**Kick-off: 20 kg robot for forging and press cells**

Our press-line customers still load 20 kg blanks by hand, next to hot metal and moving rams. They want a floor-mounted six-axis industrial robot arm. The control cabinet is a separate project.

**Work**
- Payload is 20 kg including gripper, with its centre up to 100 mm ahead of the tool face and 80 mm off the tool axis.
- Reach is 1,730 mm from the waist axis to the wrist centre.
- The waist swings at least 150° each way. Waist and shoulder reach 130°/s.
- Repeatability is ±0.1 mm.
- Duty is two shifts, up to eight picks a minute.
- With the tool straight ahead, the last 500 mm must enter a press opening 280 mm wide and 200 mm high. None of the robot's own cables may hang outside ahead of the elbow.

**Site**
- 0 to 40 °C, with scale dust and oil mist.
- Supply is 380 V three-phase, 8.3 kW. Gripper air at 0.6 MPa must be available on the forearm.
- Existing floor plates take four M16 anchors on a 300 mm square.
- Customers' grippers fit ISO 9409-1-50-4-M6.
- The site forklift limits the arm to 320 kg.

**Safety**
- Build to ISO 10218-1. The arm must hold its load when power is cut. The three main axes must not be able to drive past their travel, even at peak torque.

**Business**
- 300 a year. Works cost aim is €13,000 for the arm without cabinet.
- We are a medium-sized machinery builder with machining, grinding, sheet-metal, welding, painting and assembly shops. Suppliers within reach offer moulding, forging, extrusion, gear cutting, rubber goods, electronics and every common casting process, as well as catalogue drive parts.

---

## What 20 kg at full stretch asks of each joint

The shoulder stands 165 mm ahead of the waist axis. I take 795 mm to the elbow, then 762 mm forward and 110 mm up to the wrist centre. Stretched out, that gives 165 + 795 + √(762² + 110²) = 1,730 mm.

I estimate the moving masses at 63 kg for the lower arm, 28 kg for the elbow, 22 kg for the forearm and 7 kg for the wrist.

- **Shoulder:** 9.81 × (20×1.825 + 7×1.585 + 22×1.315 + 28×0.87 + 63×0.31) = 1,180 N m.
- **Elbow:** 9.81 × (20×1.03 + 7×0.79 + 22×0.52 + 28×0.075) = 390 N m.
- **Roll and bend:** the load's centre lies √(250² + 80²) = 262 mm from the wrist centre. That is 51 N m, or about 54 with the wrist's own weight.
- **Tool:** 20 × 9.81 × 0.08 = 16 N m.
- **Waist:** about 200 kg m² brought to 147°/s in 0.3 s needs 200 × 2.57 / 0.3 = 1,710 N m.

| Axis | Motor | Reduction | Needed, N m | Rated / peak, N m |
|---|---|---|---|---|
| Waist | 2.5 kW | spur 90/27 × cycloidal 36.75 = 122.5 | 1,710 peak | 980 / 2,450 |
| Shoulder | 2.5 kW | cycloidal 121 | 1,180 | 1,450 / 3,600 |
| Elbow | 1.5 kW | cycloidal 121 | 390 | 412 / 1,030 |
| Roll | 400 W | belt 1.5 × strain wave 50 | 54 | 68 / 200 |
| Bend | 400 W | belt 1 × strain wave 80 | 54 | 71 / 178 |
| Tool | 400 W | belt, bevels, strain wave 50 | 16 | 33 / 73 |

The elbow has only 5% in hand at rated torque. Its reducer sets that limit. The 22 N m to spare must also carry leads, oil and paint, which allows about 4 kg at mid-forearm.

The waist reducer's own bearing carries the whole arm. The static tilting moment is 1,180 + 140 × 9.81 × 0.165 = 1,410 N m, against 3,920 allowed. Lifting at the shoulder's peak makes it 3,600 + 230 = 3,830, and the arm's upward acceleration adds to that, so peak loads must be worked out and the drive limited to suit.

## Choosing the layout

| Question | Chosen | Alternative | Why it loses |
|---|---|---|---|
| Holding the arm up | shoulder drive alone | spring balancer | 1,180 N m is already below the 1,450 rated |
| Elbow drive | on the elbow axis | at the shoulder, with a parallel link | saves 15.9 kg × 9.81 × 0.795 = 124 N m, but adds a second link and its bearings |
| Bend and tool motors | crosswise in the forearm | behind the elbow, with nested shafts | the shafts fill the roll axis, which the cables need |
| Waist cables | through a hollow reducer | loop outside the turret | exposed to scale, and swept round with the arm |
| Aluminium housings | sand cast | permanent moulds | seven moulds at an assumed €25,000 add €583 to each first-year arm |

The last row follows from the cost aim: €583 would be over 4% of it.

## Getting cables past a waist that turns 167°

The waist motor stands beside the axis and drives the reducer's sleeve through a spur pair. This leaves the centre free for a steel guard tube, which keeps the cables out of the grease. Acetal liners protect the leads from the tube's steel. Cold acetal loses its press fit, so each liner has a barb that snaps into a groove.

The cable is rated for ±360° of twist a metre, and I aim to use half of that. The straight run on the axis is too short, so the harness makes one slack turn on a tray inside the base. The shortest free length is then about 0.96 m. At the buffer this gives 168.5 / 0.96 = 175° a metre, if the twist spreads through the bends. The roll axis misses that aim: ±150° over about 0.45 m from elbow fitting to couplers is some 330° a metre, unless twist runs back into the conduit. It needs a longer free run.

## A forearm that fits into the press

Two 60 mm motors lie across the forearm, with one belt under each side cover. One belt drives the bend reducer at the pivot. The other turns a shaft on the pivot line, and a spiral bevel pair passes that drive to the tool reducer. Width over the covers is 2 × (84 + 0.8 + 34) = 238 mm. Height from ridge to hatch screws is about 164 mm.

The roll reducer is hollow, so leads and air pass through its bore into the neck, where the leads meet couplers. The neck is steel, 88 mm outside. At its 80 mm bore, about 200 N m / 21,200 mm³ gives 9 MPa.

## Links shaped for stiffness

The lower arm is a hollow iron box with 9 mm walls, standing to one side of the forearm. Near its waist, 650 N m / 100,000 mm³ gives about 6.5 MPa. Deflection matters here, not strength, and has yet to be worked out. Ductile iron suits the turret and lower arm. Aluminium castings from the elbow outward keep load off the shoulder.

## Stopping a driven axis

At 180 mm radius the waist's peak torque becomes 2,450 / 0.18 = 13.6 kN. The turret's finger meets the stop tongue about 49.5 mm above its root, so bending stress is 13,600 × 49.5 / 2,600 = 260 MPa. S355 in a block this thick yields at about 325. In a full-speed crash the tongue bends and is replaced, which spares the castings. But a bending tongue lets the arm run on, with 200 × 2.57² / 2 = 660 J behind it. Fully plastic, the tongue resists 4,660 × 325 / 49.5 = 30.6 kN. With the drive still pushing at its peak, the arm runs on about 660 / (30.6 − 13.6) = 39 mm, less what the pad takes, and the finger may ride over. The stop needs a stouter tongue or a damper, then tests from both sides, stretched out with 20 kg on, before release; a stouter tongue would load the castings more. Hardened 12 mm dowels take the shear on all the stop blocks.

## Materials and processes at 300 a year

| Pieces | Material | Process and what it asks |
|---|---|---|
| Base | grey cast iron | sand cast; drafted walls, 3 mm stock on machined faces |
| Turret, lower arm | ductile iron | sand cast with cores, milled |
| Elbow, roll and wrist housings, forearm, cast covers | aluminium A356 | sand cast, milled; feeding ribs behind heavy pads |
| Neck, roll flange | steel C45 | turned, then drilled and slotted |
| Tool flange, bevel shafts | 42CrMo4 | turned; shaft journals ground |
| Spur pair | 16MnCr5 | hobbed, case-hardened |
| Cartridges, guard tube | steel C45 | turned; running seats ground |
| Pulleys, bearing carrier | aluminium 6061-T6 | turned; pulley teeth milled |
| Neck plate | aluminium 6061-T6 | milled from plate |
| Arm covers, brackets, motor plates | mild steel S235 | laser-cut; tapped or bent where needed |
| Elbow rear cover, forearm hatch | aluminium 5052-H32 | laser-cut |
| Stop blocks | S355 or C45 | milled from sawn blocks |
| Gaskets, grips, buffers | NBR | cut from sheet or strip |
| Liners, cable sleeve | acetal | turned from tube |

Motors, reducers, bearings, belts, bevel gears, seals and connectors are catalogue items.

## Building it and opening it again

1. Fit the waist reducer into the turret, lower the turret onto the base and insert the guard tube from below.
2. Add the shoulder drive and the waist motor with its pinion, then the lower arm.
3. Build the elbow with its two drives on the bench and bolt it on. Add the roll flange, neck and neck plate.
4. Draw the harness from its plugs toward the base and close the covers behind it.
5. Build the forearm and wrist on the bench, plug it to the neck couplers and bolt it on.
6. With the waist at zero, lay the slack loop, fit the tray, grip the leads and close the connector plate.
7. Fill grease and oil, then set each axis by its zero-pin holes.

For service, the forearm unplugs at the neck. Slotted motor plates tension the belts.

## Check against the brief

| Target | Verdict |
|---|---|
| 20 kg at the stated offset | static joint torques met on estimated masses, but the elbow's 390 of 412 N m isn't proof until the parts are weighed, and if they take more than the 22 N m to spare it needs a larger reducer; tilting loads on all the reducers' bearings to be worked out and tested |
| Reach 1,730 mm | met, 1,730 |
| Waist ±150°; 130°/s | ±167° and waist 147°/s met; shoulder 148°/s by motor speed, but lifting at full stretch at 130°/s takes 1,180 × 2.27 / 0.8 = 3.3 kW with gear losses, to be checked against the 2.5 kW motor's overload curve |
| ±0.1 mm | to be tested |
| Two shifts, eight picks a minute | to be tested, harness first, once the roll axis's leads have a longer free run |
| Opening 280 × 200 mm | met, 238 × 164 |
| No own cables outside ahead of elbow | met |
| 0 to 40 °C, scale, oil mist | covers gasketed and drives sealed, but the base is open below, and the guard tube's mouth and the leads on the turret lie bare to scale; these need a cover, then all is to be tested |
| 380 V, 8.3 kW | 380 V met through the cabinet, which must make 220 V for the three 400 W motors; motors total 7.7 kW at their shafts, which leaves 0.6 kW for losses, so the cabinet must limit the combined draw; to be tested with it |
| Air at 0.6 MPa | 10 mm line laid to the forearm, unions rated 10 bar; the tube's strength in the warm arm to be tested |
| Floor and tool patterns | met: anchors, tool screws, recess, dowel and outside; a plain 72 mm flange would be 9 mm too wide for grippers that centre on its outside, so its front 7 mm are turned to the standard's 63 |
| 320 kg | met, 285 kg estimated |
| Holds load without power | brake on every motor; holding to be tested |
| No overrun at peak torque | waist tongue holds a steady push by the sum above, with the drive limited to 2,450 N m; a full-speed run into it isn't held until the stop is changed as above; its pad, shoulder and elbow to be worked out and tested |
| ISO 10218-1 | to be assessed with the cabinet |
| 300 a year; €13,000 | not costed; sand patterns, catalogue drives and flat-cut parts serve both |

Weak spots that stay open:

- The elbow has little margin, so a longer gripper means less payload.
- Spur backlash alone gives 0.2 / 90 / 36.75 × 1,730 = 0.10 mm of lost motion at full reach when the waist reverses; if tests then show more than ±0.1 mm, the pair must run closer, or each approach come from one side.
- A full-speed crash costs a stop piece and its pad, and as drawn may carry the waist past its travel.

design.py (build123d, millimetres) builds the pieces and their assembly, and ends with product, the parts list, where each made piece names the folder of its shop programs. Its other words: bodies: what moves as one, the first standing still; joins: how the copies of a body hold; joints: a tree, each at 0 in the pose drawn; couples: gears, screws, belts and cables; cables: drawn only; order: each copy with the way it comes from, and how far; show: about six seconds of the product at work; stands: false if it is held, hung or bolted down; mounted: what a wall, door or bench holds; carries: the load of its use; yearly: how many are made in a year; spec: the ratings, loads, sizes and flows of such a product; drives: what moves each axis; tools: tool points with their payload. Part 1 of 5:

FILE: design.py
"""Six-axis industrial robot arm: 20 kg payload, 1730 mm reach, floor mounted."""

import math
from bisect import bisect
from dataclasses import dataclass
from functools import cache
from itertools import accumulate

from build123d import *


# ---------------------------------------------------------------- How sizes are written down

PITCH = {3: 0.5, 4: 0.7, 5: 0.8, 6: 1.0, 8: 1.25, 10: 1.5, 12: 1.75, 16: 2.0}
CLEARANCE = {3: 3.4, 4: 4.5, 5: 5.5, 6: 6.6, 8: 9, 10: 11, 12: 13.5, 16: 18}
CAP_HEAD = {3: (5.5, 2.5), 4: (7, 3), 5: (8.5, 4), 6: (10, 5), 8: (13, 6), 10: (16, 8), 12: (18, 10)}  # ISO 4762: head, key
BUTTON_HEAD = {3: (5.7, 1.65, 2), 4: (7.6, 2.2, 2.5), 5: (9.5, 2.75, 3), 8: (14, 4.4, 5)}  # ISO 7380: head, height, key
SUNK_HEAD = {5: (11.2, 3)}  # ISO 10642: head, key
CAP, BUTTON, SUNK, GRUB = "ISO4762", "ISO7380", "ISO10642", "ISO4026"
DRILL_POINT = 0.3  # length of a 118 degree point, in diameters
CENTRE = ((0, 0),)


def polar(radius, angle, about=(0, 0)):
    return (about[0] + radius * math.cos(math.radians(angle)), about[1] + radius * math.sin(math.radians(angle)))


def ring(pcd, count, start=None, about=(0, 0)):
    """A bolt circle, which straddles the axes unless it is given a start angle."""
    start = 180 / count if start is None else start
    return tuple(polar(pcd / 2, start + 360 * k / count, about) for k in range(count))


def grid(firsts, seconds):
    return tuple((a, b) for a in firsts for b in seconds)


def both(size, about=0):
    return (about - size, about + size)


def point(up, level, spot=(0, 0)):
    """The point at that level along the axis `up`; spot holds the two other coordinates, in the order x, y, z."""
    a, b = spot
    return Vector({"X": (level, a, b), "Y": (a, level, b), "Z": (a, b, level)}[up[-1]])


def way(up):
    return point(up, -1 if up[0] == "-" else 1)


def facing(up, level, spot=(0, 0), turn=0):
    """The place of a part that stands at that point with its z along `up`."""
    return Plane(point(up, level, spot), x_dir=point(up, 0, polar(1, turn)), z_dir=way(up)).location


@dataclass(frozen=True)
class Holes:
    """Like holes in the face that looks toward `up` at `level`."""

    kind: str  # drill, tap, ream, bore (a seat), recess (no fit), pad (all above the level goes) or groove
    up: str
    level: float
    spots: tuple
    d: float
    depth: float
    through: bool = False
    head: tuple = ()  # counterbore: diameter, and height above the level
    lead: float = 0  # chamfer at the mouth
    thread: float = 0  # the screw that it takes
    pitch: float = 0
    further: float = 0  # how far its tap drill goes on as a passage

    @property
    def drilled(self):
        """How deep a blind hole's tap drill or pilot drill goes."""
        return self.depth + self.further + {"tap": 2 * self.pitch, "ream": 0.5}.get(self.kind, 1)


def tapped(up, level, spots, size, depth, through=False, pitch=0, head=()):
    return Holes("tap", up, level, spots, size, depth, through, head, thread=size, pitch=pitch or PITCH[size])


def port(up, level, spots, length):
    """A passage of that length, with a thread for a screw plug at its mouth."""
    (size, pitch), depth = PLUG_THREAD, PLUG_LENGTH + 4
    return Holes("tap", up, level, spots, size, depth, thread=size, pitch=pitch, further=length - depth - 2 * pitch)


def clearance(up, level, spots, size, depth, head=()):
    return Holes("drill", up, level, spots, CLEARANCE[size], depth, True, head, thread=size)


def countersunk(up, level, spots, size, depth):
    return Holes("drill", up, level, spots, CLEARANCE[size], depth, True, lead=(SUNK_HEAD[size][0] - CLEARANCE[size]) / 2, thread=size)


def reamed(up, level, spots, d, depth, through=False):
    return Holes("ream", up, level, spots, d, depth, through)


def bore(up, level, spot, d, depth, lead=0.5, through=False):
    return Holes("bore", up, level, (spot,), d, depth, through, lead=lead)


def recess(up, level, spot, d, depth, through=False):
    return Holes("recess", up, level, (spot,), d, depth, through)


def pad(up, level, spot, d):
    return Holes("pad", up, level, (spot,), d, STOCK + 1)


def o_ring_groove(up, level, spot, ring_bore):
    return Holes("groove", up, level, (spot,), ring_bore + CORD, GROOVE_DEPTH)


@dataclass(frozen=True)
class DowelSlot:
    """Clocks a piece that a pilot or another dowel centres: it is long toward that centre, in the first of the spot's coordinates."""

    up: str
    level: float
    spot: tuple
    dowel: tuple  # diameter and length; half of it stands in the slot

    @property
    def width(self):
        return self.dowel[0] + SLOT_PLAY

    @property
    def depth(self):
        return self.dowel[1] / 2 + 1

    @property
    def ends(self):
        return moved(grid(both(SLOT_TRAVEL / 2), [0]), self.spot)


@dataclass(frozen=True)
class Turned:
    """A round piece along z from `start`: steps of (diameter, z where the step ends), outside and inside."""

    start: float
    outside: tuple
    inside: tuple = ()
    lead: float = 0.5

    @property
    def end(self):
        return self.outside[-1][1]

    def contour(self, inner=False):
        """Points (radius, z) from start to end, with a chamfer on each edge that stands out."""
        steps, side = (self.inside, -1) if inner else (self.outside, 1)
        points, z0 = [], self.start
        for k, (d, z1) in enumerate(steps):
            r, cut = d / 2, self.lead
            proud = [not 0 <= j < len(steps) or side * (d - steps[j][0]) > 2 * cut for j in (k - 1, k + 1)]
            points += [(r - side * cut, z0), (r, z0 + cut)] if proud[0] and d else [(r, z0)]
            points += [(r, z1 - cut), (r - side * cut, z1)] if proud[1] and d else [(r, z1)]
            z0 = z1
        return points


@dataclass(frozen=True)
class Motor:
    """A catalogue AC servo motor: flange face at z = 0, shaft toward +z, sockets toward +x."""

    name: str
    frame: float
    pilot: float
    pcd: float
    screw: float
    flange: float
    shaft: tuple  # diameter, length, height of its collar, key width, key length, thread in its end
    lengths: tuple  # from the flange to the ends of stator, brake and encoder
    cap: float
    sockets: tuple  # use, distance behind the flange, the plug that fits
    grams: tuple  # stator, rotor, brake, encoder


@dataclass(frozen=True)
class Plug:
    """A catalogue right-angle plug: z = 0 on its socket's foot, the lead leaves toward +x."""

    name: str
    thread: float
    socket: float  # the socket's height
    body: float
    outlet: tuple  # height, diameter, length
    finish: str
    grams: float


@dataclass(frozen=True)
class Reducer:
    """A catalogue reducer with its own output bearing: the back of its flange at z = 0, the output toward +z."""

    name: str
    spigot: tuple  # diameter and length behind the flange
    flange: tuple  # diameter and thickness
    nose: tuple  # diameter, and z of its end
    hub: tuple  # diameter, and z of the output face
    core: float  # the output's diameter inside the case
    case_screws: tuple  # circle, count, thread
    hub_screws: tuple  # circle, count, thread, depth
    ratio: float
    grams: tuple  # case, output, input

    @property
    def case_ring(self):
        return ring(*self.case_screws[:2])

    @property
    def hub_ring(self):
        return ring(*self.hub_screws[:2])


def moved(spots, to):
    return tuple((a + to[0], b + to[1]) for a, b in spots)


# ---------------------------------------------------------------- Axes

SHOULDER_X, SHOULDER_Z = -165, 495
ARM_LENGTH = 795
ROLL_Z = 110  # elbow axis to forearm axis
FOREARM_LENGTH = 762  # elbow axis to wrist centre
FLANGE_REACH = 150  # wrist centre to tool face
SHOULDER, ROLL = (SHOULDER_X, SHOULDER_Z), (0, ROLL_Z)
WAIST_TURN, ARM_LEAN, FOREARM_DROOP = 4, 2, 1.5
WAIST_RANGE, SHOULDER_RANGE, ELBOW_RANGE = (-167, 167), (-150, 92), (-76, 119)  # folded further down, the wrist would meet the turret
ROLL_RANGE, BEND_RANGE, TOOL_RANGE = (-150, 150), (-20, 200), (-360, 360)
OVERRUN = 1.5  # degrees from the end of a range to its buffer
PAYLOAD, MASS = 20, 285

STOCK, DRAFT = 3, 1.5  # on castings
CORD, GROOVE_WIDTH, GROOVE_DEPTH = 2, 3.2, 1.5  # O-rings
PILOT_HEIGHT, PILOT_DEPTH = 3, 4  # motor pilots and their recesses
SLIP = 0.04  # comes off a spigot's diameter
GRIP, ALLOY_GRIP = 0.01, 0.03  # how tight a bearing's ring sits: on steel or iron, and in aluminium
RUN = 0.1  # play on a diameter or face that turns inside a bought unit
PLUG_THREAD, PLUG_LENGTH = (10, 1), 8  # DIN 906 M10 x 1 grease plugs
AIR_THREAD, AIR_TUBE = (16, 1), 10
DOWEL, STOP_DOWEL = (6, 16), (12.01, 30)  # ISO 2338; ISO 8734 12 m6, hardened
STOP_DOWEL_SEAT, STOP_DOWEL_EYE = 11.98, 12.03  # under- and oversize reamers: it is pressed into the casting, and the stop slips on
SLOT_PLAY, SLOT_TRAVEL, SLOT_LEAD = 0.02, 2, 0.3  # a dowel's room across its slot and along it; the chamfer at the mouth
ZERO_PIN = 6  # each axis has two reamed holes that a pin (axes 1 to 3) or a two-pin gauge (4 to 6) enters at its zero
BUFFER_THICKNESS, BUFFER_CORNER = 12, 3  # rubber pads of 90 Shore A on the stops
SHEET, PLATE = 3.04, 6.35
GASKET, SQUEEZED = 1, 0.8  # the gasket under each cover, free and as fitted

# ---------------------------------------------------------------- Bought drives

BIG = Motor("AC servo motor 130 frame 2.5 kW 15 N m up to 3000 rpm, with shaft seal, 24 V brake, thermal protector and 23-bit absolute encoder", 130, 110, 145, 8, 12,
            (22, 55, 6, 6, 36, 8), (135, 176, 203), 88, (("power", 105, "Power plug"), ("brake", 155, "Brake plug"), ("encoder", 192, "Encoder plug")), (6900, 2700, 1700, 400))
MID = Motor("AC servo motor 110 frame 1.5 kW 4.8 N m up to 4500 rpm, with shaft seal, 24 V brake, thermal protector and 23-bit absolute encoder", 110, 95, 130, 8, 10,
            (19, 55, 6, 6, 36, 6), (114, 151, 179), 70, (("power", 96, "Power plug"), ("brake", 134, "Brake plug"), ("encoder", 168, "Encoder plug")), (3800, 1400, 1000, 300))
SMALL = Motor("AC servo motor 60 frame 400 W 1.27 N m up to 6000 rpm, with 24 V brake, thermal protector and 23-bit absolute encoder", 60, 50, 70, 4, 7,
              (14, 25, 7.5, 5, 14, 5), (70, 100, 126), 54, (("power", 58, "Wrist power plug"), ("encoder", 115, "Wrist encoder plug")), (800, 330, 400, 120))
MOTOR_GROOVES = (0.35, 0.75)  # between the ribs, as shares of a side's half width
PLUG = {  # no plug fits the socket of another circuit
    "Power plug": Plug("keyed right-angle servo plug M23, 6-pole, 630 V 30 A", 23, 14, 28, (70, 20, 32), "#222224 plastic", 130),
    "Brake plug": Plug("right-angle plug M12 T-coded, 4-pole, 63 V 12 A", 12, 8, 16, (32, 9, 20), "nickel", 35),
    "Encoder plug": Plug("keyed right-angle signal plug M17, 17-pole, screened, 60 V 3.6 A", 17, 10, 19, (26, 11, 22), "nickel", 55),
    "Wrist power plug": Plug("keyed right-angle servo plug M15, 9-pole, screened, 630 V 14 A", 15, 8, 18, (18, 10, 21), "nickel", 36),
    "Wrist encoder plug": Plug("right-angle plug M12 A-coded, 8-pole, screened, 30 V 2 A", 12, 8, 15, (16, 9, 20), "nickel", 30),
}

# Reducers
WAIST_UNIT = Reducer("hollow cycloidal reducer size 120C, 36.75:1, 1176 N m, tilting moment 3920 N m (7840 in an emergency stop)", (199, 18), (246, 21), (199, 42), (176, 51), 170, (230, 12, 8), (142, 12, 12, 24), 36.75, (6600, 10300, 1100))
SHOULDER_UNIT = Reducer("cycloidal reducer size 160, 121:1, 1600 N m", (204, 28), (240, 20), (200, 30), (190, 56), 170, (222, 12, 10), (130, 12, 12, 28), 121, (6300, 15000, 500))
ELBOW_UNIT = Reducer("cycloidal reducer size 40, 121:1, 412 N m", (160, 24), (188, 18), (156, 26), (140, 46), 128, (173, 12, 8), (96, 8, 10, 22), 121, (3900, 5000, 450))
ROLL_UNIT = Reducer("hollow strain wave reducer size 32, 50:1, 76 N m", (112, 33), (142, 10), (120, 12), (118, 24), 96, (132, 12, 5), (102, 12, 5, 10), 50, (1500, 1200, 400))
BEND_UNIT = Reducer("strain wave reducer size 25 with input shaft, 80:1, 82 N m", (0, 0), (110, 10), (90, 28), (70, 42), 66, (100, 8, 4), (40, 8, 6, 12), 80, (750, 550, 200))
TOOL_UNIT = Reducer("strain wave reducer size 20, 50:1, 33 N m", (75, 10), (94, 8), (70, 31), (54, 35), 52, (85, 8, 4), (44, 8, 4, 10), 50, (520, 350, 110))
INPUT_HUB, INPUT_SEAL = 40, (40, 56, 7)  # the input gears of shoulder and elbow, and their lip seal
INPUT_SHORT = 12  # an input gear ends this far inside the output face
GREASE_WAY = (8, 48, 68)  # down through the waist reducer's output: diameter, radius at its face and at its gears

# ---------------------------------------------------------------- Base (own frame: the box toward +x)

FOOT, FOOT_HEIGHT, FOOT_CORNER, BASE_PARTING = 360, 25, 30, 14
CONE = ((20, 159), (85, 146), (145, 138), (208, 134))  # height, radius over the ribs
RIBS, RIB_HEIGHT = 24, 3
CONE_INSIDE = ((25, 141), (85, 131), (145, 123), (187, 120))
BASE_BOSS, BASE_TOP, WAIST_SEAT, DECK_UNDER = 200, 220, 215, 190
BOX_END, BOX_WIDTH, BOX_TOP, BOX_WALL = 238, 212, 172, 11
BOX_WINDOW = (166, 36, 152)  # width, bottom, top
BOX_LUGS, BOX_LUG, BOX_LUG_TOP = grid([196], both(82)), 32, 212
FOOT_EYES, EYE_BOLT = grid([-158], both(104)), 12  # these and the two posts take DIN 580 eye bolts for lifting
STOP_PAD, STOP_PAD_TOP = (160, 236, 94), 175  # from x, to x, width
ANCHORS, ANCHOR_STUD = grid(both(150), both(150)), (16, 70)
PLATE_SCREWS = grid(both(93), (28, 94, 160)) + grid([0], (28, 160))
TUBE, TUBE_BORE, TUBE_FLANGE, TUBE_TOP = 65, 57.15, (100, 6), 349
TUBE_SCREWS = ring(84, 4)
WAIST_STOP_SCREWS, WAIST_STOP_DOWELS = grid((176, 218), both(34)), grid([197], both(34))
BASE_EARTH = (58, 0)
# A tray in the foot's opening keeps the harness off the floor; its ears lie in milled seats, and water drains round its rim
TRAY, TRAY_TOP, TRAY_EAR, TRAY_PLAY = 278, 6, 20, 0.6  # diameter, z of its upper face; an ear's width, and its room in the seat
TRAY_EAR_ROOTS, TRAY_SCREWS = ring(TRAY - TRAY_EAR, 3, 0), ring(300, 3, 0)

BASE_ANCHOR_HOLES = clearance("+Z", FOOT_HEIGHT - 2, ANCHORS, 16, FOOT_HEIGHT - 2, head=(34, 4))
BASE_DOWEL_HOLES = reamed("+Z", FOOT_HEIGHT, grid(both(112), both(162)), 8, FOOT_HEIGHT, through=True)  # for the floor's dowels
BASE_SEAT = bore("+Z", BASE_TOP, (0, 0), WAIST_UNIT.hub[0], BASE_TOP - WAIST_SEAT)
BASE_TUBE_BORE = bore("-Z", DECK_UNDER, (0, 0), TUBE, WAIST_SEAT - DECK_UNDER, lead=1, through=True)
BASE_DECK_FACE = pad("-Z", DECK_UNDER, (0, 0), 168)
BASE_REDUCER_HOLES = clearance("-Z", DECK_UNDER, WAIST_UNIT.hub_ring, 12, WAIST_SEAT - DECK_UNDER)
BASE_TUBE_HOLES = tapped("-Z", DECK_UNDER, TUBE_SCREWS, 5, 12)
BASE_EARTH_HOLE = tapped("-Z", DECK_UNDER, (BASE_EARTH,), 5, 9)
BASE_TRAY_HOLES = tapped("-Z", TRAY_TOP, TRAY_SCREWS, 4, 9)
BASE_STOP_HOLES = tapped("+Z", STOP_PAD_TOP, WAIST_STOP_SCREWS, 10, STOP_PAD_TOP - BOX_WINDOW[2], through=True)
BASE_STOP_DOWEL_HOLES = reamed("+Z", STOP_PAD_TOP, WAIST_STOP_DOWELS, STOP_DOWEL_SEAT, STOP_DOWEL[1] / 2)
BASE_POST_EYES = tapped("+Z", BOX_LUG_TOP, BOX_LUGS, EYE_BOLT, 24)
BASE_FOOT_EYES = tapped("+Z", BASE_ANCHOR_HOLES.level, FOOT_EYES, EYE_BOLT, BASE_ANCHOR_HOLES.depth, through=True, head=BASE_ANCHOR_HOLES.head)
BASE_DRAIN = port("+Y", CONE[-1][1] + 1, ((0, 199),), CONE[-1][1] - GREASE_WAY[1] + GREASE_WAY[0])  # the waist's grease leaves under the reducer
BASE_DRAIN_WELL = Holes("drill", "+Z", WAIST_SEAT, ((0, GREASE_WAY[1]),), GREASE_WAY[0], 17)
BASE_PLATE_HOLES = tapped("+X", BOX_END, PLATE_SCREWS, 5, 9)

GUARD_TUBE = Turned(DECK_UNDER - TUBE_FLANGE[1], ((TUBE_FLANGE[0], DECK_UNDER), (TUBE - SLIP, TUBE_TOP)), ((TUBE_BORE, TUBE_TOP),), lead=1)
TUBE_GROOVE = (TUBE - 2 * GROOVE_DEPTH, 200, 203)  # diameter, from, to
GUARD_TUBE_HOLES = clearance("-Z", GUARD_TUBE.start, TUBE_SCREWS, 5, TUBE_FLANGE[1])
LINER, LINER_COLLAR = (TUBE_BORE + 0.1, 53.975, 82), (64, 5, 4)  # lines the tube from each end: outside, bore, length; diameter, height, radius of its mouth
# Cold acetal loses its press fit, so a barb round each liner snaps into a groove in the tube
BARB, BARB_AT, BARB_ROOM = (TUBE_BORE + 0.8, 1, 2), 10, 0.2  # diameter, land, ramp; from the tube's end to its square face; room past that face
BARB_GROOVE = (TUBE_BORE + 1, 4)  # diameter, width
BARB_GROOVES = [(BARB_GROOVE[0], end + way * (BARB_AT - BARB_ROOM), end + way * (BARB_AT - BARB_ROOM + BARB_GROOVE[1])) for end, way in ((GUARD_TUBE.start, 1), (TUBE_TOP, -1))]

# Two slit rubber discs in a band clamp grip the leads of the two large motors and the bundle that goes on to the arm
LEAD = {"power": {BIG: 11, MID: 8, SMALL: 6.5}, "brake": {BIG: 4.5, MID: 4.5}, "encoder": {BIG: 5.5, MID: 5.5, SMALL: 5.5}}
CABLE_GRIP, GRIP_SLIT, BUNDLE, BUNDLE_AT, EARTH_WIRE = (58, 8), 0.8, 27, (0, 12), 4
HARNESS_CLAMP, LEAD_CLAMP = (57, 15, 38, 6, 2), (17, 20, 19, 8, 2.5)  # DIN 3016: bore, band, from screw to bore, screw, wall
CLAMP_TAB = 2
HARNESS_BAR, HARNESS_BAR_AT = (30, 108, 12.7), (-58, 50)  # holds the clamp out from the connector plate: width, length, thickness
HARNESS_BAR_SCREWS = grid(both(8), [0])
HARNESS_BAR_THREADS = (tapped("+Y", 0, moved(HARNESS_BAR_SCREWS, (0, HARNESS_BAR[2] / 2)), 5, 12),
                       tapped("+Z", HARNESS_BAR[2], ((0, 10 - HARNESS_BAR[1]),), HARNESS_CLAMP[3], HARNESS_BAR[2], through=True))
LEAD_AT = {("waist", "power"): (18, -9), ("waist", "brake"): (23, 2), ("waist", "encoder"): (20, 10),
           ("shoulder", "power"): (-16, -12), ("shoulder", "brake"): (-4, -19), ("shoulder", "encoder"): (6, -20)}
# Between guard tube and grip the harness makes one slack turn on the tray, which shares the waist's twist
LOOP_TOP = 155  # z where it leaves the waist axis
LOOP_BENDS = ((15, 72, 55), (135, 60, 135), (190, 76, 60), (160, 99, 150), (165, 90, 45))  # from there toward the grip: side, radius, angle
GRIP_TURN = 45  # of the discs in their clamp: the loop lies untwisted with the waist at its zero

# The stop's tongue stands free: it bears the drive's peak, 14 kN, and at 30 kN it bends, so that a crash at full speed (660 J) costs only this piece
WAIST_STOP_TONGUE, WAIST_STOP_GAP, WAIST_STOP_BLOCK = (166, 196, 250), 15.9, (232, 232)  # from x, to x, top; the block behind it: to x, top
WAIST_STOP_FOOT = (163, 234, 90, 191)  # from x, to x, width, top
WAIST_STOP_ANGLE = 180 - WAIST_RANGE[1] - OVERRUN  # of the tongue's flanks, which lie flat on the dog
WAIST_BUFFER, WAIST_BUFFER_AT = (28, 44), (180, 227)  # width, height; radius, z
WAIST_STOP_HOLES = clearance("+Z", WAIST_STOP_FOOT[3], WAIST_STOP_SCREWS, 10, WAIST_STOP_FOOT[3] - STOP_PAD_TOP)
WAIST_STOP_DOWEL_HOLES = reamed("+Z", WAIST_STOP_FOOT[3], WAIST_STOP_DOWELS, STOP_DOWEL_EYE, WAIST_STOP_HOLES.depth, through=True)
WAIST_ZERO = (173, 0)
WAIST_STOP_ZERO_HOLE = reamed("+Z", WAIST_STOP_TONGUE[2], (WAIST_ZERO,), ZERO_PIN, 10)

PANEL = (204, 18, 170)  # the connector plate: width, bottom, top
CONNECTORS = {"power": ((-8, 98), 82, 103), "signal": ((-56, 106), 60, 83)}  # housings of size 16B and 10B: place, length of the cut-out, between the screws
CONNECTOR_CUTOUT = 35
CONNECTOR_SCREWS = {use: grid(both(16), both(length / 2)) for use, (_, _, length) in CONNECTORS.items()}
AIR_INLET, EARTH_STUD = (56, 45), (28, 46)
BOARD, BOARD_CORNER, BOARD_AT, BOARD_HOLES, STANDOFF = (80, 56, 1.6), 2, (52, 110), grid(both(35), both(23)), (4.2, 10)
BATTERY_COVER, BATTERY_WINDOW, BATTERY_SCREWS = (72, 108), (60, 84), grid(both(24), both(48))  # the board comes out on this lid
CELLS_Y = (3.5, -15)  # two Keystone 2460 holders for AA cells
HOLDER_PEGS = tuple((side * 23.25, y - side * 6) for y in CELLS_Y for side in (-1, 1))
CONNECTOR, CONNECTOR_FLANGE, HOOD = (43, -10, 29), (43, 10, 5), (38, -15, 66)  # width, length past the screws, depth from the plate
INSERT, UNION, BOARD_PLUG = 14, 14, (-20, 22)  # how far a contact insert and an air union reach in; the board's socket
LOCK_WASHER, LUG = (5.3, 10, 0.6), (0.8, 20, 5.5)  # hole, outside, thickness; the earth lug: thickness, length, barrel
PANEL_THREADS = (tapped("+Z", PLATE, sum((moved(CONNECTOR_SCREWS[use], at) for use, (at, _, _) in CONNECTORS.items()), moved(BATTERY_SCREWS, BOARD_AT)), 4, PLATE, through=True),
                 tapped("+Z", PLATE, (EARTH_STUD,), 5, PLATE, through=True),
                 tapped("+Z", PLATE, (AIR_INLET,), AIR_THREAD[0], PLATE, True, AIR_THREAD[1]))
PANEL_BAR_HOLES = clearance("+Z", PLATE, moved(HARNESS_BAR_SCREWS, HARNESS_BAR_AT), 5, PLATE)
STANDOFF_HOLES = reamed("+Z", SHEET, tuple((b, a) for a, b in BOARD_HOLES), STANDOFF[0], SHEET, through=True)

# ---------------------------------------------------------------- Turret (the product's frame)

SKIRT, SKIRT_BOTTOM, TURRET_FLANGE, CASE_SEAT, TURRET_PARTING, FLANGE_TOP = 262, 212, 288, 266, 273, 280
DRUM, DRUM_TOP, DRUM_STEP = 268, 342, (-108, 324)  # the front of the drum is lower: from x, height
GEAR_ROOM = (204, 290, 325)  # diameter, bottom, top
MODULE, PINION_TEETH, GEAR_TEETH, BACKLASH = 2, 27, 90, 0.1
WAIST_MOTOR_X = MODULE * (PINION_TEETH + GEAR_TEETH) / 2
WAIST_MOTOR = (WAIST_MOTOR_X, 0)
MOTOR_BOSS, MOTOR_BOSS_TOP = ((88, 312), (110, 347)), 347  # diameter and top of its two steps
CENTRE_BOSS = 116
GEAR_BEARING, GEAR_BEARING_Z, WAIST_SEAL, WAIST_SEAL_Z = (80, 100, 10), 324, (TUBE, 85, 8), 337  # 6816
DOG_PAD, DOG_SEAT = (-158, -134, 80), 264  # from x, to x, width
DOG_SCREWS, DOG_DOWELS = grid([-146], both(30)), grid([-146], both(13))
REAR_LUG = (200, 50, 252, 276)  # end, width, bottom, top
SKIRT_LUG, SKIRT_RIB = (-116, 150, 20), (136, 26)  # angle, reach, width; reach and width of the rib under it
DRUM_BOSSES = ((-83, 141, 16, 324), (-55, 138, 46, 318))  # beside the waist motor: angle, reach, width, bottom
SHOULDER_HOUSING, SHOULDER_DISH, SHOULDER_MOTOR_PAD = 294, 244, 184
SHOULDER_MOTOR_Y, SHOULDER_WALL_Y, SHOULDER_SEAT_Y, SHOULDER_RIM_Y = -5, 14, 48, 78
SHOULDER_WEB = ((-232, 385), (-135, 322), (-95, 300), (-45, 300), (-45, 380), (-35, 440), SHOULDER)
SHOULDER_GUSSET = ((-60, 330), (0, 330), (-24, 460), (-60, 460))
RIB, RIB_SLOPE = (96, 124), 46  # its faces from the shoulder axis; degrees
RIB_EDGE = ((-74, 40), (-50, 5), (20, -12), (150, -48), (184, -48), (184, 40))  # along the rib, y
RIM_LUGS = ((88, 186, 30, 46, 74), (18, 166, 30, 28, 56), (-16, 212, 46, 32, 62))  # angle, reach, width, from y, to y
SHOULDER_ZERO = 164  # radius
ARM_STOP_LUG = (66, 152, 36)  # the lug on the lower arm that meets the two stops: angle, reach, width
SHOULDER_STOP, SHOULDER_STOP_RADIUS, SHOULDER_STOP_LEAD = (26, 30), 136, 26.5  # width, height; degrees from the lug when they meet
SHOULDER_STRIKES = tuple(ARM_STOP_LUG[0] - limit - math.copysign(OVERRUN, limit) for limit in SHOULDER_RANGE)
SHOULDER_STOP_ANGLES = (SHOULDER_STRIKES[0] + SHOULDER_STOP_LEAD, SHOULDER_STRIKES[1] - SHOULDER_STOP_LEAD)
SHOULDER_STOP_SCREWS, SHOULDER_BUFFER = grid([0], both(18)), (26, 26)
BRACKET_SCREWS = grid((12, 44), [100])
POST, POSTS, POST_TURNS = (13, 40, 12), ((84, 80), (-28, -104)), (0, 57)  # carry the lead clamps: across flats, length, thread length
SIDE_PORT = (55, 305)  # the waist's grease inlet

TURRET_SKIRT_BORE = recess("-Z", SKIRT_BOTTOM, (0, 0), WAIST_UNIT.flange[0] + 2, CASE_SEAT - SKIRT_BOTTOM)
TURRET_CASE_BORE = bore("-Z", CASE_SEAT, (0, 0), WAIST_UNIT.spigot[0], GEAR_ROOM[1] - CASE_SEAT, lead=1, through=True)
TURRET_BEARING_BORE = bore("-Z", GEAR_ROOM[2], (0, 0), GEAR_BEARING[1], GEAR_BEARING_Z + GEAR_BEARING[2] - GEAR_ROOM[2], lead=1)  # H7: the standing outer ring slides in
TURRET_RELIEF = recess("-Z", GEAR_BEARING_Z + GEAR_BEARING[2], (0, 0), 92, 2)
TURRET_SEAL_BORE = bore("-Z", WAIST_SEAL_Z - 1, (0, 0), WAIST_SEAL[1], MOTOR_BOSS_TOP - WAIST_SEAL_Z + 1, lead=0, through=True)
TURRET_CASE_HOLES = tapped("-Z", CASE_SEAT, WAIST_UNIT.case_ring, 8, 16)
TURRET_DOG_HOLES = tapped("-Z", DOG_SEAT, DOG_SCREWS, 10, FLANGE_TOP - DOG_SEAT, through=True)
TURRET_DOG_DOWEL_HOLES = reamed("-Z", DOG_SEAT, DOG_DOWELS, STOP_DOWEL_SEAT, FLANGE_TOP - DOG_SEAT, through=True)
TURRET_WAIST_ZERO_HOLE = reamed("-Z", REAR_LUG[2], (WAIST_ZERO,), ZERO_PIN, REAR_LUG[3] - REAR_LUG[2], through=True)
TURRET_FIXTURE_HOLE = Holes("drill", "-Z", REAR_LUG[2], ((188, 0),), 8.5, REAR_LUG[3] - REAR_LUG[2], True)  # holds the casting on the mill
TURRET_MOTOR_FACE = pad("+Z", MOTOR_BOSS_TOP, WAIST_MOTOR, MOTOR_BOSS[1][0] + 2)
TURRET_PINION_BORE = bore("+Z", MOTOR_BOSS_TOP, WAIST_MOTOR, 70, MOTOR_BOSS_TOP - GEAR_ROOM[2], through=True)
MOTOR_SEAT_SCREWS = ring(90, 4, 0)
TURRET_PLATE_HOLES = tapped("+Z", MOTOR_BOSS_TOP, moved(MOTOR_SEAT_SCREWS, WAIST_MOTOR), 6, 13)
TURRET_BRACKET_HOLES = tapped("+Z", DRUM_TOP, BRACKET_SCREWS, 6, 12)
TURRET_POST_HOLES = tapped("+Z", DRUM_TOP, POSTS, LEAD_CLAMP[3], POST[2] + 2)
TURRET_PORT_FACE = recess("-Y", -128, SIDE_PORT, 18, 13)
TURRET_SIDE_PORT = tapped("-Y", TURRET_PORT_FACE.level + TURRET_PORT_FACE.depth, (SIDE_PORT,), PLUG_THREAD[0], 34, True, PLUG_THREAD[1])
TURRET_SHOULDER_FACE = pad("-Y", SHOULDER_MOTOR_Y, SHOULDER, SHOULDER_MOTOR_PAD + 2)
TURRET_PILOT = bore("-Y", SHOULDER_MOTOR_Y, SHOULDER, BIG.pilot, PILOT_DEPTH)
TURRET_INPUT_BORE = bore("-Y", SHOULDER_MOTOR_Y + PILOT_DEPTH, SHOULDER, INPUT_SEAL[1], SHOULDER_WALL_Y - SHOULDER_MOTOR_Y - PILOT_DEPTH, through=True)
TURRET_GROOVE = o_ring_groove("-Y", SHOULDER_MOTOR_Y, SHOULDER, BIG.pilot + 6)
TURRET_MOTOR_HOLES = tapped("-Y", SHOULDER_MOTOR_Y, ring(BIG.pcd, 4, about=SHOULDER), BIG.screw, 10.5)  # blind: grease lies behind
TURRET_RIM_FACE = pad("+Y", SHOULDER_RIM_Y, SHOULDER, SHOULDER_HOUSING + 2)
TURRET_FLANGE_ROOM = recess("+Y", SHOULDER_RIM_Y, SHOULDER, SHOULDER_UNIT.flange[0] + 4, SHOULDER_RIM_Y - SHOULDER_SEAT_Y)
TURRET_REDUCER_BORE = bore("+Y", SHOULDER_SEAT_Y, SHOULDER, SHOULDER_UNIT.spigot[0], SHOULDER_UNIT.spigot[1] + 2, lead=1)
TURRET_REDUCER_HOLES = tapped("+Y", SHOULDER_SEAT_Y, moved(SHOULDER_UNIT.case_ring, SHOULDER), 10, 19)
TURRET_STOP_HOLES = tapped("+Y", SHOULDER_RIM_Y, tuple(polar(b, angle + 90, polar(SHOULDER_STOP_RADIUS, angle, SHOULDER))
                                                       for angle in SHOULDER_STOP_ANGLES for _, b in SHOULDER_STOP_SCREWS), 10, 18)
TURRET_STOP_DOWEL_HOLES = reamed("+Y", SHOULDER_RIM_Y, tuple(polar(SHOULDER_STOP_RADIUS, angle, SHOULDER) for angle in SHOULDER_STOP_ANGLES), STOP_DOWEL_SEAT, STOP_DOWEL[1] / 2)
TURRET_SHOULDER_ZERO_HOLE = reamed("+Y", RIM_LUGS[0][4], (polar(SHOULDER_ZERO, 90, SHOULDER),), ZERO_PIN, RIM_LUGS[0][4] - RIM_LUGS[0][3], through=True)
TURRET_WAIST_PORTS = tapped("+Z", DRUM_TOP, ((20, -82), (-45, -74)), PLUG_THREAD[0], DRUM_TOP - GEAR_ROOM[2], True, PLUG_THREAD[1])
TURRET_SHOULDER_PORTS = tapped("-Y", SHOULDER_MOTOR_Y, ring(166, 2, 90, SHOULDER), PLUG_THREAD[0], SHOULDER_WALL_Y - SHOULDER_MOTOR_Y, True, PLUG_THREAD[1])

DOG_PLATE, DOG_FINGER = (DOG_PAD[0], DOG_PAD[1] - 1, DOG_PAD[2], 32), (-196, 24)  # from x, to x, width, height; tip, width
DOG_HOLES = clearance("-Z", DOG_SEAT - DOG_PLATE[3], DOG_SCREWS, 10, DOG_PLATE[3])
DOG_DOWEL_HOLES = reamed("-Z", DOG_HOLES.level, DOG_DOWELS, STOP_DOWEL_EYE, DOG_PLATE[3], through=True)
SHOULDER_STOP_HOLES = clearance("+Z", SHOULDER_STOP[1] - 11, SHOULDER_STOP_SCREWS, 10, SHOULDER_STOP[1] - 11, head=(17, 11))
SHOULDER_STOP_DOWEL_HOLE = reamed("+Z", SHOULDER_STOP[1], CENTRE, STOP_DOWEL_EYE, SHOULDER_STOP[1], through=True)
BRACKET, BRACKET_Y, BRACKET_EYE = (60, 66), (88, 136), (28, 377, 40.5)  # width, height; from, to; x, z, hole
BRACKET_HOLES = clearance("+Z", DRUM_TOP + SHEET, BRACKET_SCREWS, 6, SHEET)

MOTOR_SEAT, WAIST_MOTOR_Z = (140, 12, 4), 362  # the plate under the waist motor: side, corner, spigot
MOTOR_SEAT_BORE = recess("+Z", WAIST_MOTOR_Z - PILOT_DEPTH, (0, 0), 61, WAIST_MOTOR_Z - PILOT_DEPTH - MOTOR_BOSS_TOP + MOTOR_SEAT[2], through=True)
MOTOR_SEAT_PILOT = bore("+Z", WAIST_MOTOR_Z, (0, 0), BIG.pilot, PILOT_DEPTH)
MOTOR_SEAT_GROOVE = o_ring_groove("+Z", WAIST_MOTOR_Z, (0, 0), BIG.pilot + 6)
MOTOR_SEAT_LOWER_GROOVE = o_ring_groove("-Z", MOTOR_BOSS_TOP, (0, 0), 100)
MOTOR_SEAT_THREADS = tapped("+Z", WAIST_MOTOR_Z, ring(BIG.pcd, 4), BIG.screw, WAIST_MOTOR_Z - MOTOR_BOSS_TOP, through=True)
MOTOR_SEAT_HOLES = clearance("+Z", MOTOR_BOSS_TOP + 4.5, MOTOR_SEAT_SCREWS, 6, 4.5, head=(11, 6.5))

# The waist's spur pair
GEAR_Z, GEAR_WIDTH, SLEEVE_FLANGE, SLEEVE_BORE = 306, 16, (112, 299, 309), 69  # the reducer's input flange: diameter, from, to
CENTRE_GEAR = Turned(GEAR_Z, ((MODULE * (GEAR_TEETH + 2), GEAR_Z + GEAR_WIDTH), (85, GEAR_BEARING_Z), (GEAR_BEARING[0] + GRIP, GEAR_BEARING_Z + GEAR_BEARING[2])),
                     ((SLEEVE_FLANGE[0], SLEEVE_FLANGE[2]), (SLEEVE_BORE, GEAR_BEARING_Z + GEAR_BEARING[2])))
CENTRE_GEAR_HOLES = clearance("+Z", GEAR_Z + GEAR_WIDTH - 5.5, ring(98, 6), 5, GEAR_Z + GEAR_WIDTH - 5.5 - SLEEVE_FLANGE[2], head=(9.5, 5.5))
PINION_WIDTH, PINION_LENGTH = 20, 52
PINION = Turned(0, ((40, PINION_LENGTH - PINION_WIDTH), (MODULE * (PINION_TEETH + 2), PINION_LENGTH)), ((BIG.shaft[0], PINION_LENGTH),))
PINION_WASHER = (34, CLEARANCE[8], PLATE)

# ---------------------------------------------------------------- Lower arm (own frame: the shoulder axis is y, the arm runs up z)

ARM_PARTING, ARM_NEAR, ARM_WALL = 155, 133, 9
ARM_HUB, ARM_HEAD = 108, 86
ARM_ROWS = [(z, -half, half, ARM_NEAR, far, (full, 6), ARM_PARTING) for z, half, far, full in (  # height, half width, far side, fullness
    (-ARM_HUB, ARM_HUB, 204, 2.6), (40, 104, 217, 3.2), (95, 93, 233, 4.2), (160, 77, 240, 5.5), (265, 64, 240, 6), (380, 55, 240, 6),
    (490, 53, 240, 6), (595, 55, 240, 6), (695, 64, 228, 5), (755, 80, 200, 3.2), (ARM_LENGTH + ARM_HEAD, ARM_HEAD, 186, 2.6))]
ARM_ROOM = (102, 712)
HUB_BOSS, HUB_RIM_Y, HUB_DISH, HUB_FLOOR_Y = 210, 82, 166, 135
HEAD_BOSS, HEAD_RIM_Y, HEAD_DISH, HEAD_FLOOR_Y = 162, 104, 122, 140
HEAD = (0, ARM_LENGTH)
HUB_SEAT_Y = SHOULDER_SEAT_Y + SHOULDER_UNIT.hub[1]
ELBOW_SEAT_Y = 66
HEAD_SEAT_Y = ELBOW_SEAT_Y + ELBOW_UNIT.hub[1]
ARM_MARK, ARM_MARK_X = (36, 138, 178, 112), -10  # the zero mark's pad: width, from, to, y
ELBOW_STOP_PAD, ELBOW_STOP_SEAT = (-38, 46, 659, 692), 124  # from x, to x, from z, to z
ELBOW_STOP_DOWEL = (0, 676)
ELBOW_STOP_SCREWS = moved(grid(both(17), [0]), ELBOW_STOP_DOWEL)
ARM_WINDOWS, ARM_WINDOW, ARM_PAD, ARM_PAD_Y = ((0, 240), (0, 575)), (64, 96), (84, 132), 242
ARM_COVER_SCREWS = grid(both(32), both(56))
ARM_EARTH, ARM_EARTH_BOSS = (0, 250), (20, 160)  # behind the lower window: diameter, y of its face

ARM_HUB_SEAT = bore("-Y", HUB_RIM_Y, (0, 0), SHOULDER_UNIT.hub[0], HUB_SEAT_Y - HUB_RIM_Y, lead=1)
ARM_HEAD_FACE = pad("-Y", HEAD_RIM_Y, HEAD, HEAD_BOSS + 4)
ARM_HEAD_SEAT = bore("-Y", HEAD_RIM_Y, HEAD, ELBOW_UNIT.hub[0], HEAD_SEAT_Y - HEAD_RIM_Y, lead=1)
ARM_HUB_FLOOR, ARM_HEAD_FLOOR = pad("+Y", HUB_FLOOR_Y, (0, 0), HUB_DISH - 12), pad("+Y", HEAD_FLOOR_Y, HEAD, HEAD_DISH - 7)
ARM_HUB_HOLES = clearance("+Y", HUB_FLOOR_Y, SHOULDER_UNIT.hub_ring, 12, HUB_FLOOR_Y - HUB_SEAT_Y)
ARM_HEAD_HOLES = clearance("+Y", HEAD_FLOOR_Y, moved(ELBOW_UNIT.hub_ring, HEAD), 10, HEAD_FLOOR_Y - HEAD_SEAT_Y)
ARM_STOP_HOLES = tapped("-Y", ELBOW_STOP_SEAT, ELBOW_STOP_SCREWS, 8, 20, through=True)
ARM_STOP_DOWEL_HOLE = reamed("-Y", ELBOW_STOP_SEAT, (ELBOW_STOP_DOWEL,), STOP_DOWEL_SEAT, 20, through=True)
ARM_ZERO_HOLE = reamed("-Y", ARM_MARK[3], ((0, SHOULDER_ZERO),), ZERO_PIN, 10)
ARM_EARTH_FACE = pad("+Y", ARM_EARTH_BOSS[1], ARM_EARTH, ARM_EARTH_BOSS[0] + 6)
ARM_EARTH_HOLE = tapped("+Y", ARM_EARTH_BOSS[1], (ARM_EARTH,), 5, 9)
ARM_CLAMP_HOLES = tapped("-Y", ARM_NEAR, grid(both(32), [651]), 6, 13, through=True)  # for the user's hose clamps
ARM_COVER_HOLES = tapped("+Y", ARM_PAD_Y, sum((moved(ARM_COVER_SCREWS, at) for at in ARM_WINDOWS), ()), 5, 16, through=True)

ELBOW_STOP, ELBOW_STOP_Y = (106, 134, 254, 307), 84  # inner and outer radius, angles of its two ends
ELBOW_STOP_HOLES = clearance("-Y", ELBOW_STOP_Y + 10, ELBOW_STOP_SCREWS, 8, ELBOW_STOP_SEAT - ELBOW_STOP_Y - 10, head=(15, 10))
ELBOW_STOP_DOWEL_HOLE = reamed("+Y", ELBOW_STOP_SEAT, (ELBOW_STOP_DOWEL,), STOP_DOWEL_EYE, STOP_DOWEL[1] / 2 + 1)
ELBOW_ZERO_Y = 91
ELBOW_STOP_ZERO_HOLE = reamed("-Z", ARM_LENGTH - ELBOW_STOP[1], ((0, ELBOW_ZERO_Y),), ZERO_PIN, ELBOW_STOP[1] - ELBOW_STOP[0], through=True)
ELBOW_BUFFER, ELBOW_BUFFER_HOLE, ELBOW_BUFFER_SCREWS = (26, 38), 6, grid(both(7), [9])  # the screws lie beside the path of the lugs
ELBOW_BUFFER_THREADS = tapped("+Z", 0, ELBOW_BUFFER_SCREWS, 5, 10)
CONDUIT, FITTING, FITTING_SCREWS = 34, (40, 30, 40, 5, 52), grid([0], both(28))  # elbow fitting: outside, bore, bend, flange, outlet
FITTING_HOLE, FITTING_SPIGOT = 34, 12  # the fitting's spigot lines the hole that it stands on
ARM_COVER_THREADS = tapped("+Z", PLATE, tuple((b, a) for a, b in FITTING_SCREWS), 5, PLATE, through=True)
GLAND = (40, 1.5, 12, 46, 30)  # straight fitting: thread, pitch, its length, across flats, length outside

# ---------------------------------------------------------------- Elbow (own frame: the elbow axis is y, the forearm points to -x)

ELBOW_FRONT, ELBOW_REAR, ELBOW_HALF, ELBOW_TOP, ELBOW_WALL, ELBOW_FRAME = -181, 14, 78, 247, 8, 14
ELBOW_CHAMFER, ELBOW_CHIN = (45, 213), ((ELBOW_FRONT - STOCK, 15), (-88, -52))  # y at the top, z at the side; the underside
ELBOW_DRUM, ELBOW_NEAR_Y, ELBOW_RIM_Y = 206, -80, 98
ELBOW_MOTOR_Y, ELBOW_WEB_Y, ELBOW_POCKET, ELBOW_LIP, ELBOW_GREASE_ROOM = -22, -2, 164, 14, 176
LOBE_ANGLE, LOBE_REACH, LOBE_RADIUS = 145, 126, 36
LOBE, LOBE_ROOT = polar(LOBE_REACH, LOBE_ANGLE), (polar(40, LOBE_ANGLE), 56)
ELBOW_RIDGES, RIDGE = (-116, -47), (22, 110, 5)  # width, length, height
SIDE_PAD, SIDE_PAD_AT = (50, 24), (-105, 145)
FEED_RIB, FEED_LAP = (18, 4), 10  # inside a thin wall, it feeds a pad or ridge as the casting freezes: width, height; how far it runs under them
ELBOW_LUG = ((96, 0, 0), (133, 0, 3), (124, 36, 4), (60, 64, 0))  # meets a buffer: along the stop's end, back from the buffer, corner
ELBOW_STRIKES = ((ELBOW_STOP[2] + ELBOW_RANGE[0] - OVERRUN, -1), (ELBOW_STOP[3] + ELBOW_RANGE[1] + OVERRUN, 1))  # where the stop's ends then lie, and the lug's side
CHIN_TAB, CHIN_TAB_Y = (-162, -140, -16, 8), 62  # under the box, on the arm's side: from x, to x, from z, to z
ELBOW_ENTRY, ELBOW_ENTRY_Y = (-24, 178), 82  # where the conduit enters
REAR_WINDOW, REAR_FACE, REAR_SILL = (116, 126, 226), 166, 104  # width, bottom, top; the milled face
REAR_SCREWS = grid(both(67), (116, 206)) + grid(both(32), [236]) + grid([0], [115])
COVER_SCREWS = tuple(polar(90, angle) for angle in (67.5, 22.5, -22.5, -67.5, -112.5, -157.5))
BELT_PITCH, BELT_WIDTH, BELT_BACK, PITCH_LINE = 5, 15, 1.7, 0.57  # HTD 5M
PULLEY_TEETH, ROLL_PULLEY_TEETH, ROLL_CENTRES = 24, 36, 67  # belt 285-5M
ROLL_MOTOR = (0, ROLL_Z + ROLL_CENTRES)
LONG_SCREWS = tuple(spot for spot in ROLL_UNIT.case_ring if spot[1] < 30)
SHORT_SCREWS = tuple(spot for spot in ROLL_UNIT.case_ring if spot[1] > 30)
ROLL_DOWELS, TOP_SCREWS = grid(both(66), [ROLL_Z]), grid(both(49), [207])  # the top screws take the forearm's weight
ROLL_SEAL = ((54, 62, 48), (54, 187, 16), (24, 226, 16))  # half the way of the cord round the front window

ELBOW_MOTOR_FACE = pad("-Y", ELBOW_MOTOR_Y, (0, 0), 150)
ELBOW_PILOT = bore("-Y", ELBOW_MOTOR_Y, (0, 0), MID.pilot, PILOT_DEPTH)
ELBOW_INPUT_BORE = bore("-Y", ELBOW_MOTOR_Y + PILOT_DEPTH, (0, 0), INPUT_SEAL[1], ELBOW_WEB_Y - ELBOW_MOTOR_Y - PILOT_DEPTH, through=True)
ELBOW_GROOVE = o_ring_groove("-Y", ELBOW_MOTOR_Y, (0, 0), MID.pilot + 4)
ELBOW_MOTOR_HOLES = tapped("-Y", ELBOW_MOTOR_Y, ring(MID.pcd, 4, LOBE_ANGLE + 45), MID.screw, 12)  # blind: grease lies behind
ELBOW_COVER_HOLES = tapped("-Y", ELBOW_NEAR_Y, COVER_SCREWS, 5, 12)
ELBOW_PAD_HOLES = tapped("-Y", ELBOW_NEAR_Y, moved(grid(both(14), [0]), SIDE_PAD_AT), 6, ELBOW_WALL - ELBOW_HALF - ELBOW_NEAR_Y, through=True)

ELBOW_FLANGE_ROOM = recess("+Y", ELBOW_RIM_Y, (0, 0), ELBOW_UNIT.flange[0] + 1, ELBOW_RIM_Y - ELBOW_SEAT_Y)
ELBOW_REDUCER_BORE = bore("+Y", ELBOW_SEAT_Y, (0, 0), ELBOW_UNIT.spigot[0], 30, lead=1, through=True)
ELBOW_REDUCER_HOLES = tapped("+Y", ELBOW_SEAT_Y, ELBOW_UNIT.case_ring, 8, 19)
ELBOW_ENTRY_FACE = pad("+Y", ELBOW_ENTRY_Y, ELBOW_ENTRY, 78)
ELBOW_ENTRY_BORE = recess("+Y", ELBOW_ENTRY_Y, ELBOW_ENTRY, FITTING_HOLE, ELBOW_ENTRY_Y - ELBOW_HALF + ELBOW_WALL, through=True)
ELBOW_ENTRY_HOLES = tapped("+Y", ELBOW_ENTRY_Y, moved(FITTING_SCREWS, ELBOW_ENTRY), 5, ELBOW_ENTRY_Y - ELBOW_HALF + ELBOW_WALL, through=True)
ELBOW_NOSE_HOLES = tapped("-X", ELBOW_FRONT, moved(LONG_SCREWS, ROLL), 5, ELBOW_FRAME, through=True)
ELBOW_TOP_HOLES = tapped("-X", ELBOW_FRONT, TOP_SCREWS, 6, ELBOW_FRAME, through=True)
ELBOW_ZERO_HOLE = reamed("-Z", 2 - ELBOW_DRUM / 2, ((0, ELBOW_ZERO_Y),), ZERO_PIN, (ELBOW_DRUM - ELBOW_FLANGE_ROOM.d) / 2 - 2, through=True)
ELBOW_DOWEL_HOLES = reamed("-X", ELBOW_FRONT, ROLL_DOWELS, DOWEL[0], DOWEL[1] / 2)
ELBOW_REAR_HOLES = tapped("+X", ELBOW_REAR, REAR_SCREWS, 5, 9)
ELBOW_RIDGE_HOLES = tapped("+Z", ELBOW_TOP + RIDGE[2], grid(ELBOW_RIDGES, both(30)), 8, RIDGE[2] + ELBOW_WALL, through=True)  # for the user's valves
ELBOW_PORTS = (tapped("+X", ELBOW_DRUM / 2, ((15, 0),), PLUG_THREAD[0], 17, True, PLUG_THREAD[1]),
               tapped("-Z", -ELBOW_DRUM / 2, ((0, 15),), PLUG_THREAD[0], 17, True, PLUG_THREAD[1]))
REAR_COVER = 4.76

MOTOR_COVER = ((ELBOW_NEAR_Y + STOCK, 186), (-186, 179), (-211, 138))  # y, across the flats
MOTOR_COVER_LOBE_Y, COVER_WALL, FLUTE, FLUTE_FLOOR_Y = -170, 5, 7.5, -92
MOTOR_COVER_HOLES = clearance("-Y", FLUTE_FLOOR_Y, COVER_SCREWS, 5, ELBOW_NEAR_Y - FLUTE_FLOOR_Y, head=(10.5, 3))

BELT_CASE, BELT_CASE_X, BELT_ROOM, BELT_ROOM_X = (79, 48), -212, (36, 27), -206  # radii about the roll and motor axes
NOSE, NOSE_X, ROLL_SEAT_X = 156, -257, -240
TOP_FLANGE, BELT_PORT_AT, BELT_PORT_BOSS = (130, 12), (-194, 142), (76, 20)  # diameter, thickness; x, z; reach, width
DRIVE_PLATE, DRIVE_SLOTS, DRIVE_SLOT = (34, 45, 6, PLATE), grid((-24, -2), both(38)), (5.5, 4)  # half length, half width, end of the ears, thickness; width, travel
ROLL_FLANGE_ROOM = recess("-X", NOSE_X, ROLL, ROLL_UNIT.flange[0] + 1, ROLL_SEAT_X - NOSE_X)
ROLL_BORE = bore("-X", ROLL_SEAT_X, ROLL, ROLL_UNIT.spigot[0], BELT_ROOM_X - ROLL_SEAT_X + 0.5, lead=1)
ROLL_SHORT_HOLES = tapped("-X", ROLL_SEAT_X, moved(SHORT_SCREWS, ROLL), 5, 12)
ROLL_LONG_HOLES = clearance("+X", ELBOW_FRONT, moved(LONG_SCREWS, ROLL), 5, ELBOW_FRONT - ROLL_SEAT_X)
ROLL_DOWEL_HOLE = reamed("+X", ELBOW_FRONT, ROLL_DOWELS[:1], DOWEL[0], DOWEL[1] / 2 + 1)
ROLL_DOWEL_SLOT = DowelSlot("+X", ELBOW_FRONT, ROLL_DOWELS[1], DOWEL)
ROLL_PLATE_HOLES = tapped("+X", ELBOW_FRONT, tuple((v, ROLL_MOTOR[1] + u) for u, v in DRIVE_SLOTS), 5, 11)
ROLL_TOP_HOLES = clearance("-X", ELBOW_FRONT - TOP_FLANGE[1] + 1, TOP_SCREWS, 6, TOP_FLANGE[1] - 1, head=(12, 2))
ROLL_PORT = port("+Y", BELT_PORT_BOSS[0], (BELT_PORT_AT,), BELT_PORT_BOSS[0] - BELT_ROOM[1])  # looks at the belt's free span, to pluck it for the tension meter
ROLL_CLIP_HOLE = tapped("-X", BELT_CASE_X, ((0, 211),), 6, 10)  # for the user's hose clip
ROLL_ZERO_HOLE = reamed("+Z", ROLL_Z + NOSE / 2 - 0.5, ((NOSE_X + 8, 0),), ZERO_PIN, (NOSE - ROLL_FLANGE_ROOM.d) / 2, through=True)

# ---------------------------------------------------------------- Forearm and wrist (own frame: the wrist centre, the elbow toward +x)

FOREARM_HALF, FOREARM_SIDE, FOREARM_END, FOREARM_WALL, FOREARM_FRAME, FOREARM_BACK = 75, 84, 350, 7, 12, 10
FORK_HALF, FORK_RADIUS = 55, 132
FOREARM_RIDGES = (210, 290)
CHEEK_POCKET = (64, 104, 104, 18)  # from x, to x, height, depth
HATCH, HATCH_Z, HATCH_WINDOW = (142, 304, 116), -77, (160, 286, 84)  # from x, to x, width
HATCH_SCREWS = grid((151, 223, 295), both(50))
BEND_CENTRES, TOOL_CENTRES = 177.5, 275  # belts 475-5M and 670-5M
MOTOR_WINDOW = (-33, 41, 64)  # from, to, height, about a motor's axis
SIDE_COVER_SCREWS = grid((91, 265), both(67)) + ((-67, 0),)
TENSIONER, TENSIONER_X, TENSIONER_SCREWS = (10, 32, 7), -45, grid([0], both(10))  # from the motor's axis
NECK, NECK_BORE, NECK_LENGTH, NECK_FOOT, NECK_FLANGE, NECK_PLATE = 88, 76.2, 120, (120, 13), (150, 13), 14
NECK_SPIGOT, NECK_X = (90, NECK_PLATE + 4), FOREARM_END + NECK_PLATE
NECK_FOOT_SCREWS, NECK_FLANGE_SCREWS = ring(108, 8), ring(132, 8)
CORNER_SCREWS, CORNER_BOSS = grid(both(66), both(60)), (22, 25)  # outside the neck's flange, where a driver reaches them; diameter, length
FOOT_DOWEL, FLANGE_DOWEL, OUTPUT_DOWEL = (54, 0), (66, 0), (ROLL_UNIT.hub_screws[0] / 2, 0)
AIR_OUTLET = (62, 38)
IDLE_BEARING, BEND_SEAT_Y = (50, 80, 16), FOREARM_SIDE - BEND_UNIT.flange[1]  # 6010

CARRIER_SCREWS, CARRIER_JACKS = ring(BEND_UNIT.case_screws[0], 4), ring(BEND_UNIT.case_screws[0], 2, 90)
FOREARM_SIDES = (("+Y", FOREARM_SIDE, BEND_CENTRES), ("-Y", -FOREARM_SIDE, TOOL_CENTRES))
PRONG_SEATS = (("+Y", BEND_SEAT_Y, BEND_UNIT.case_ring), ("-Y", -BEND_SEAT_Y, CARRIER_SCREWS))  # for the bend reducer, and the bearing's carrier
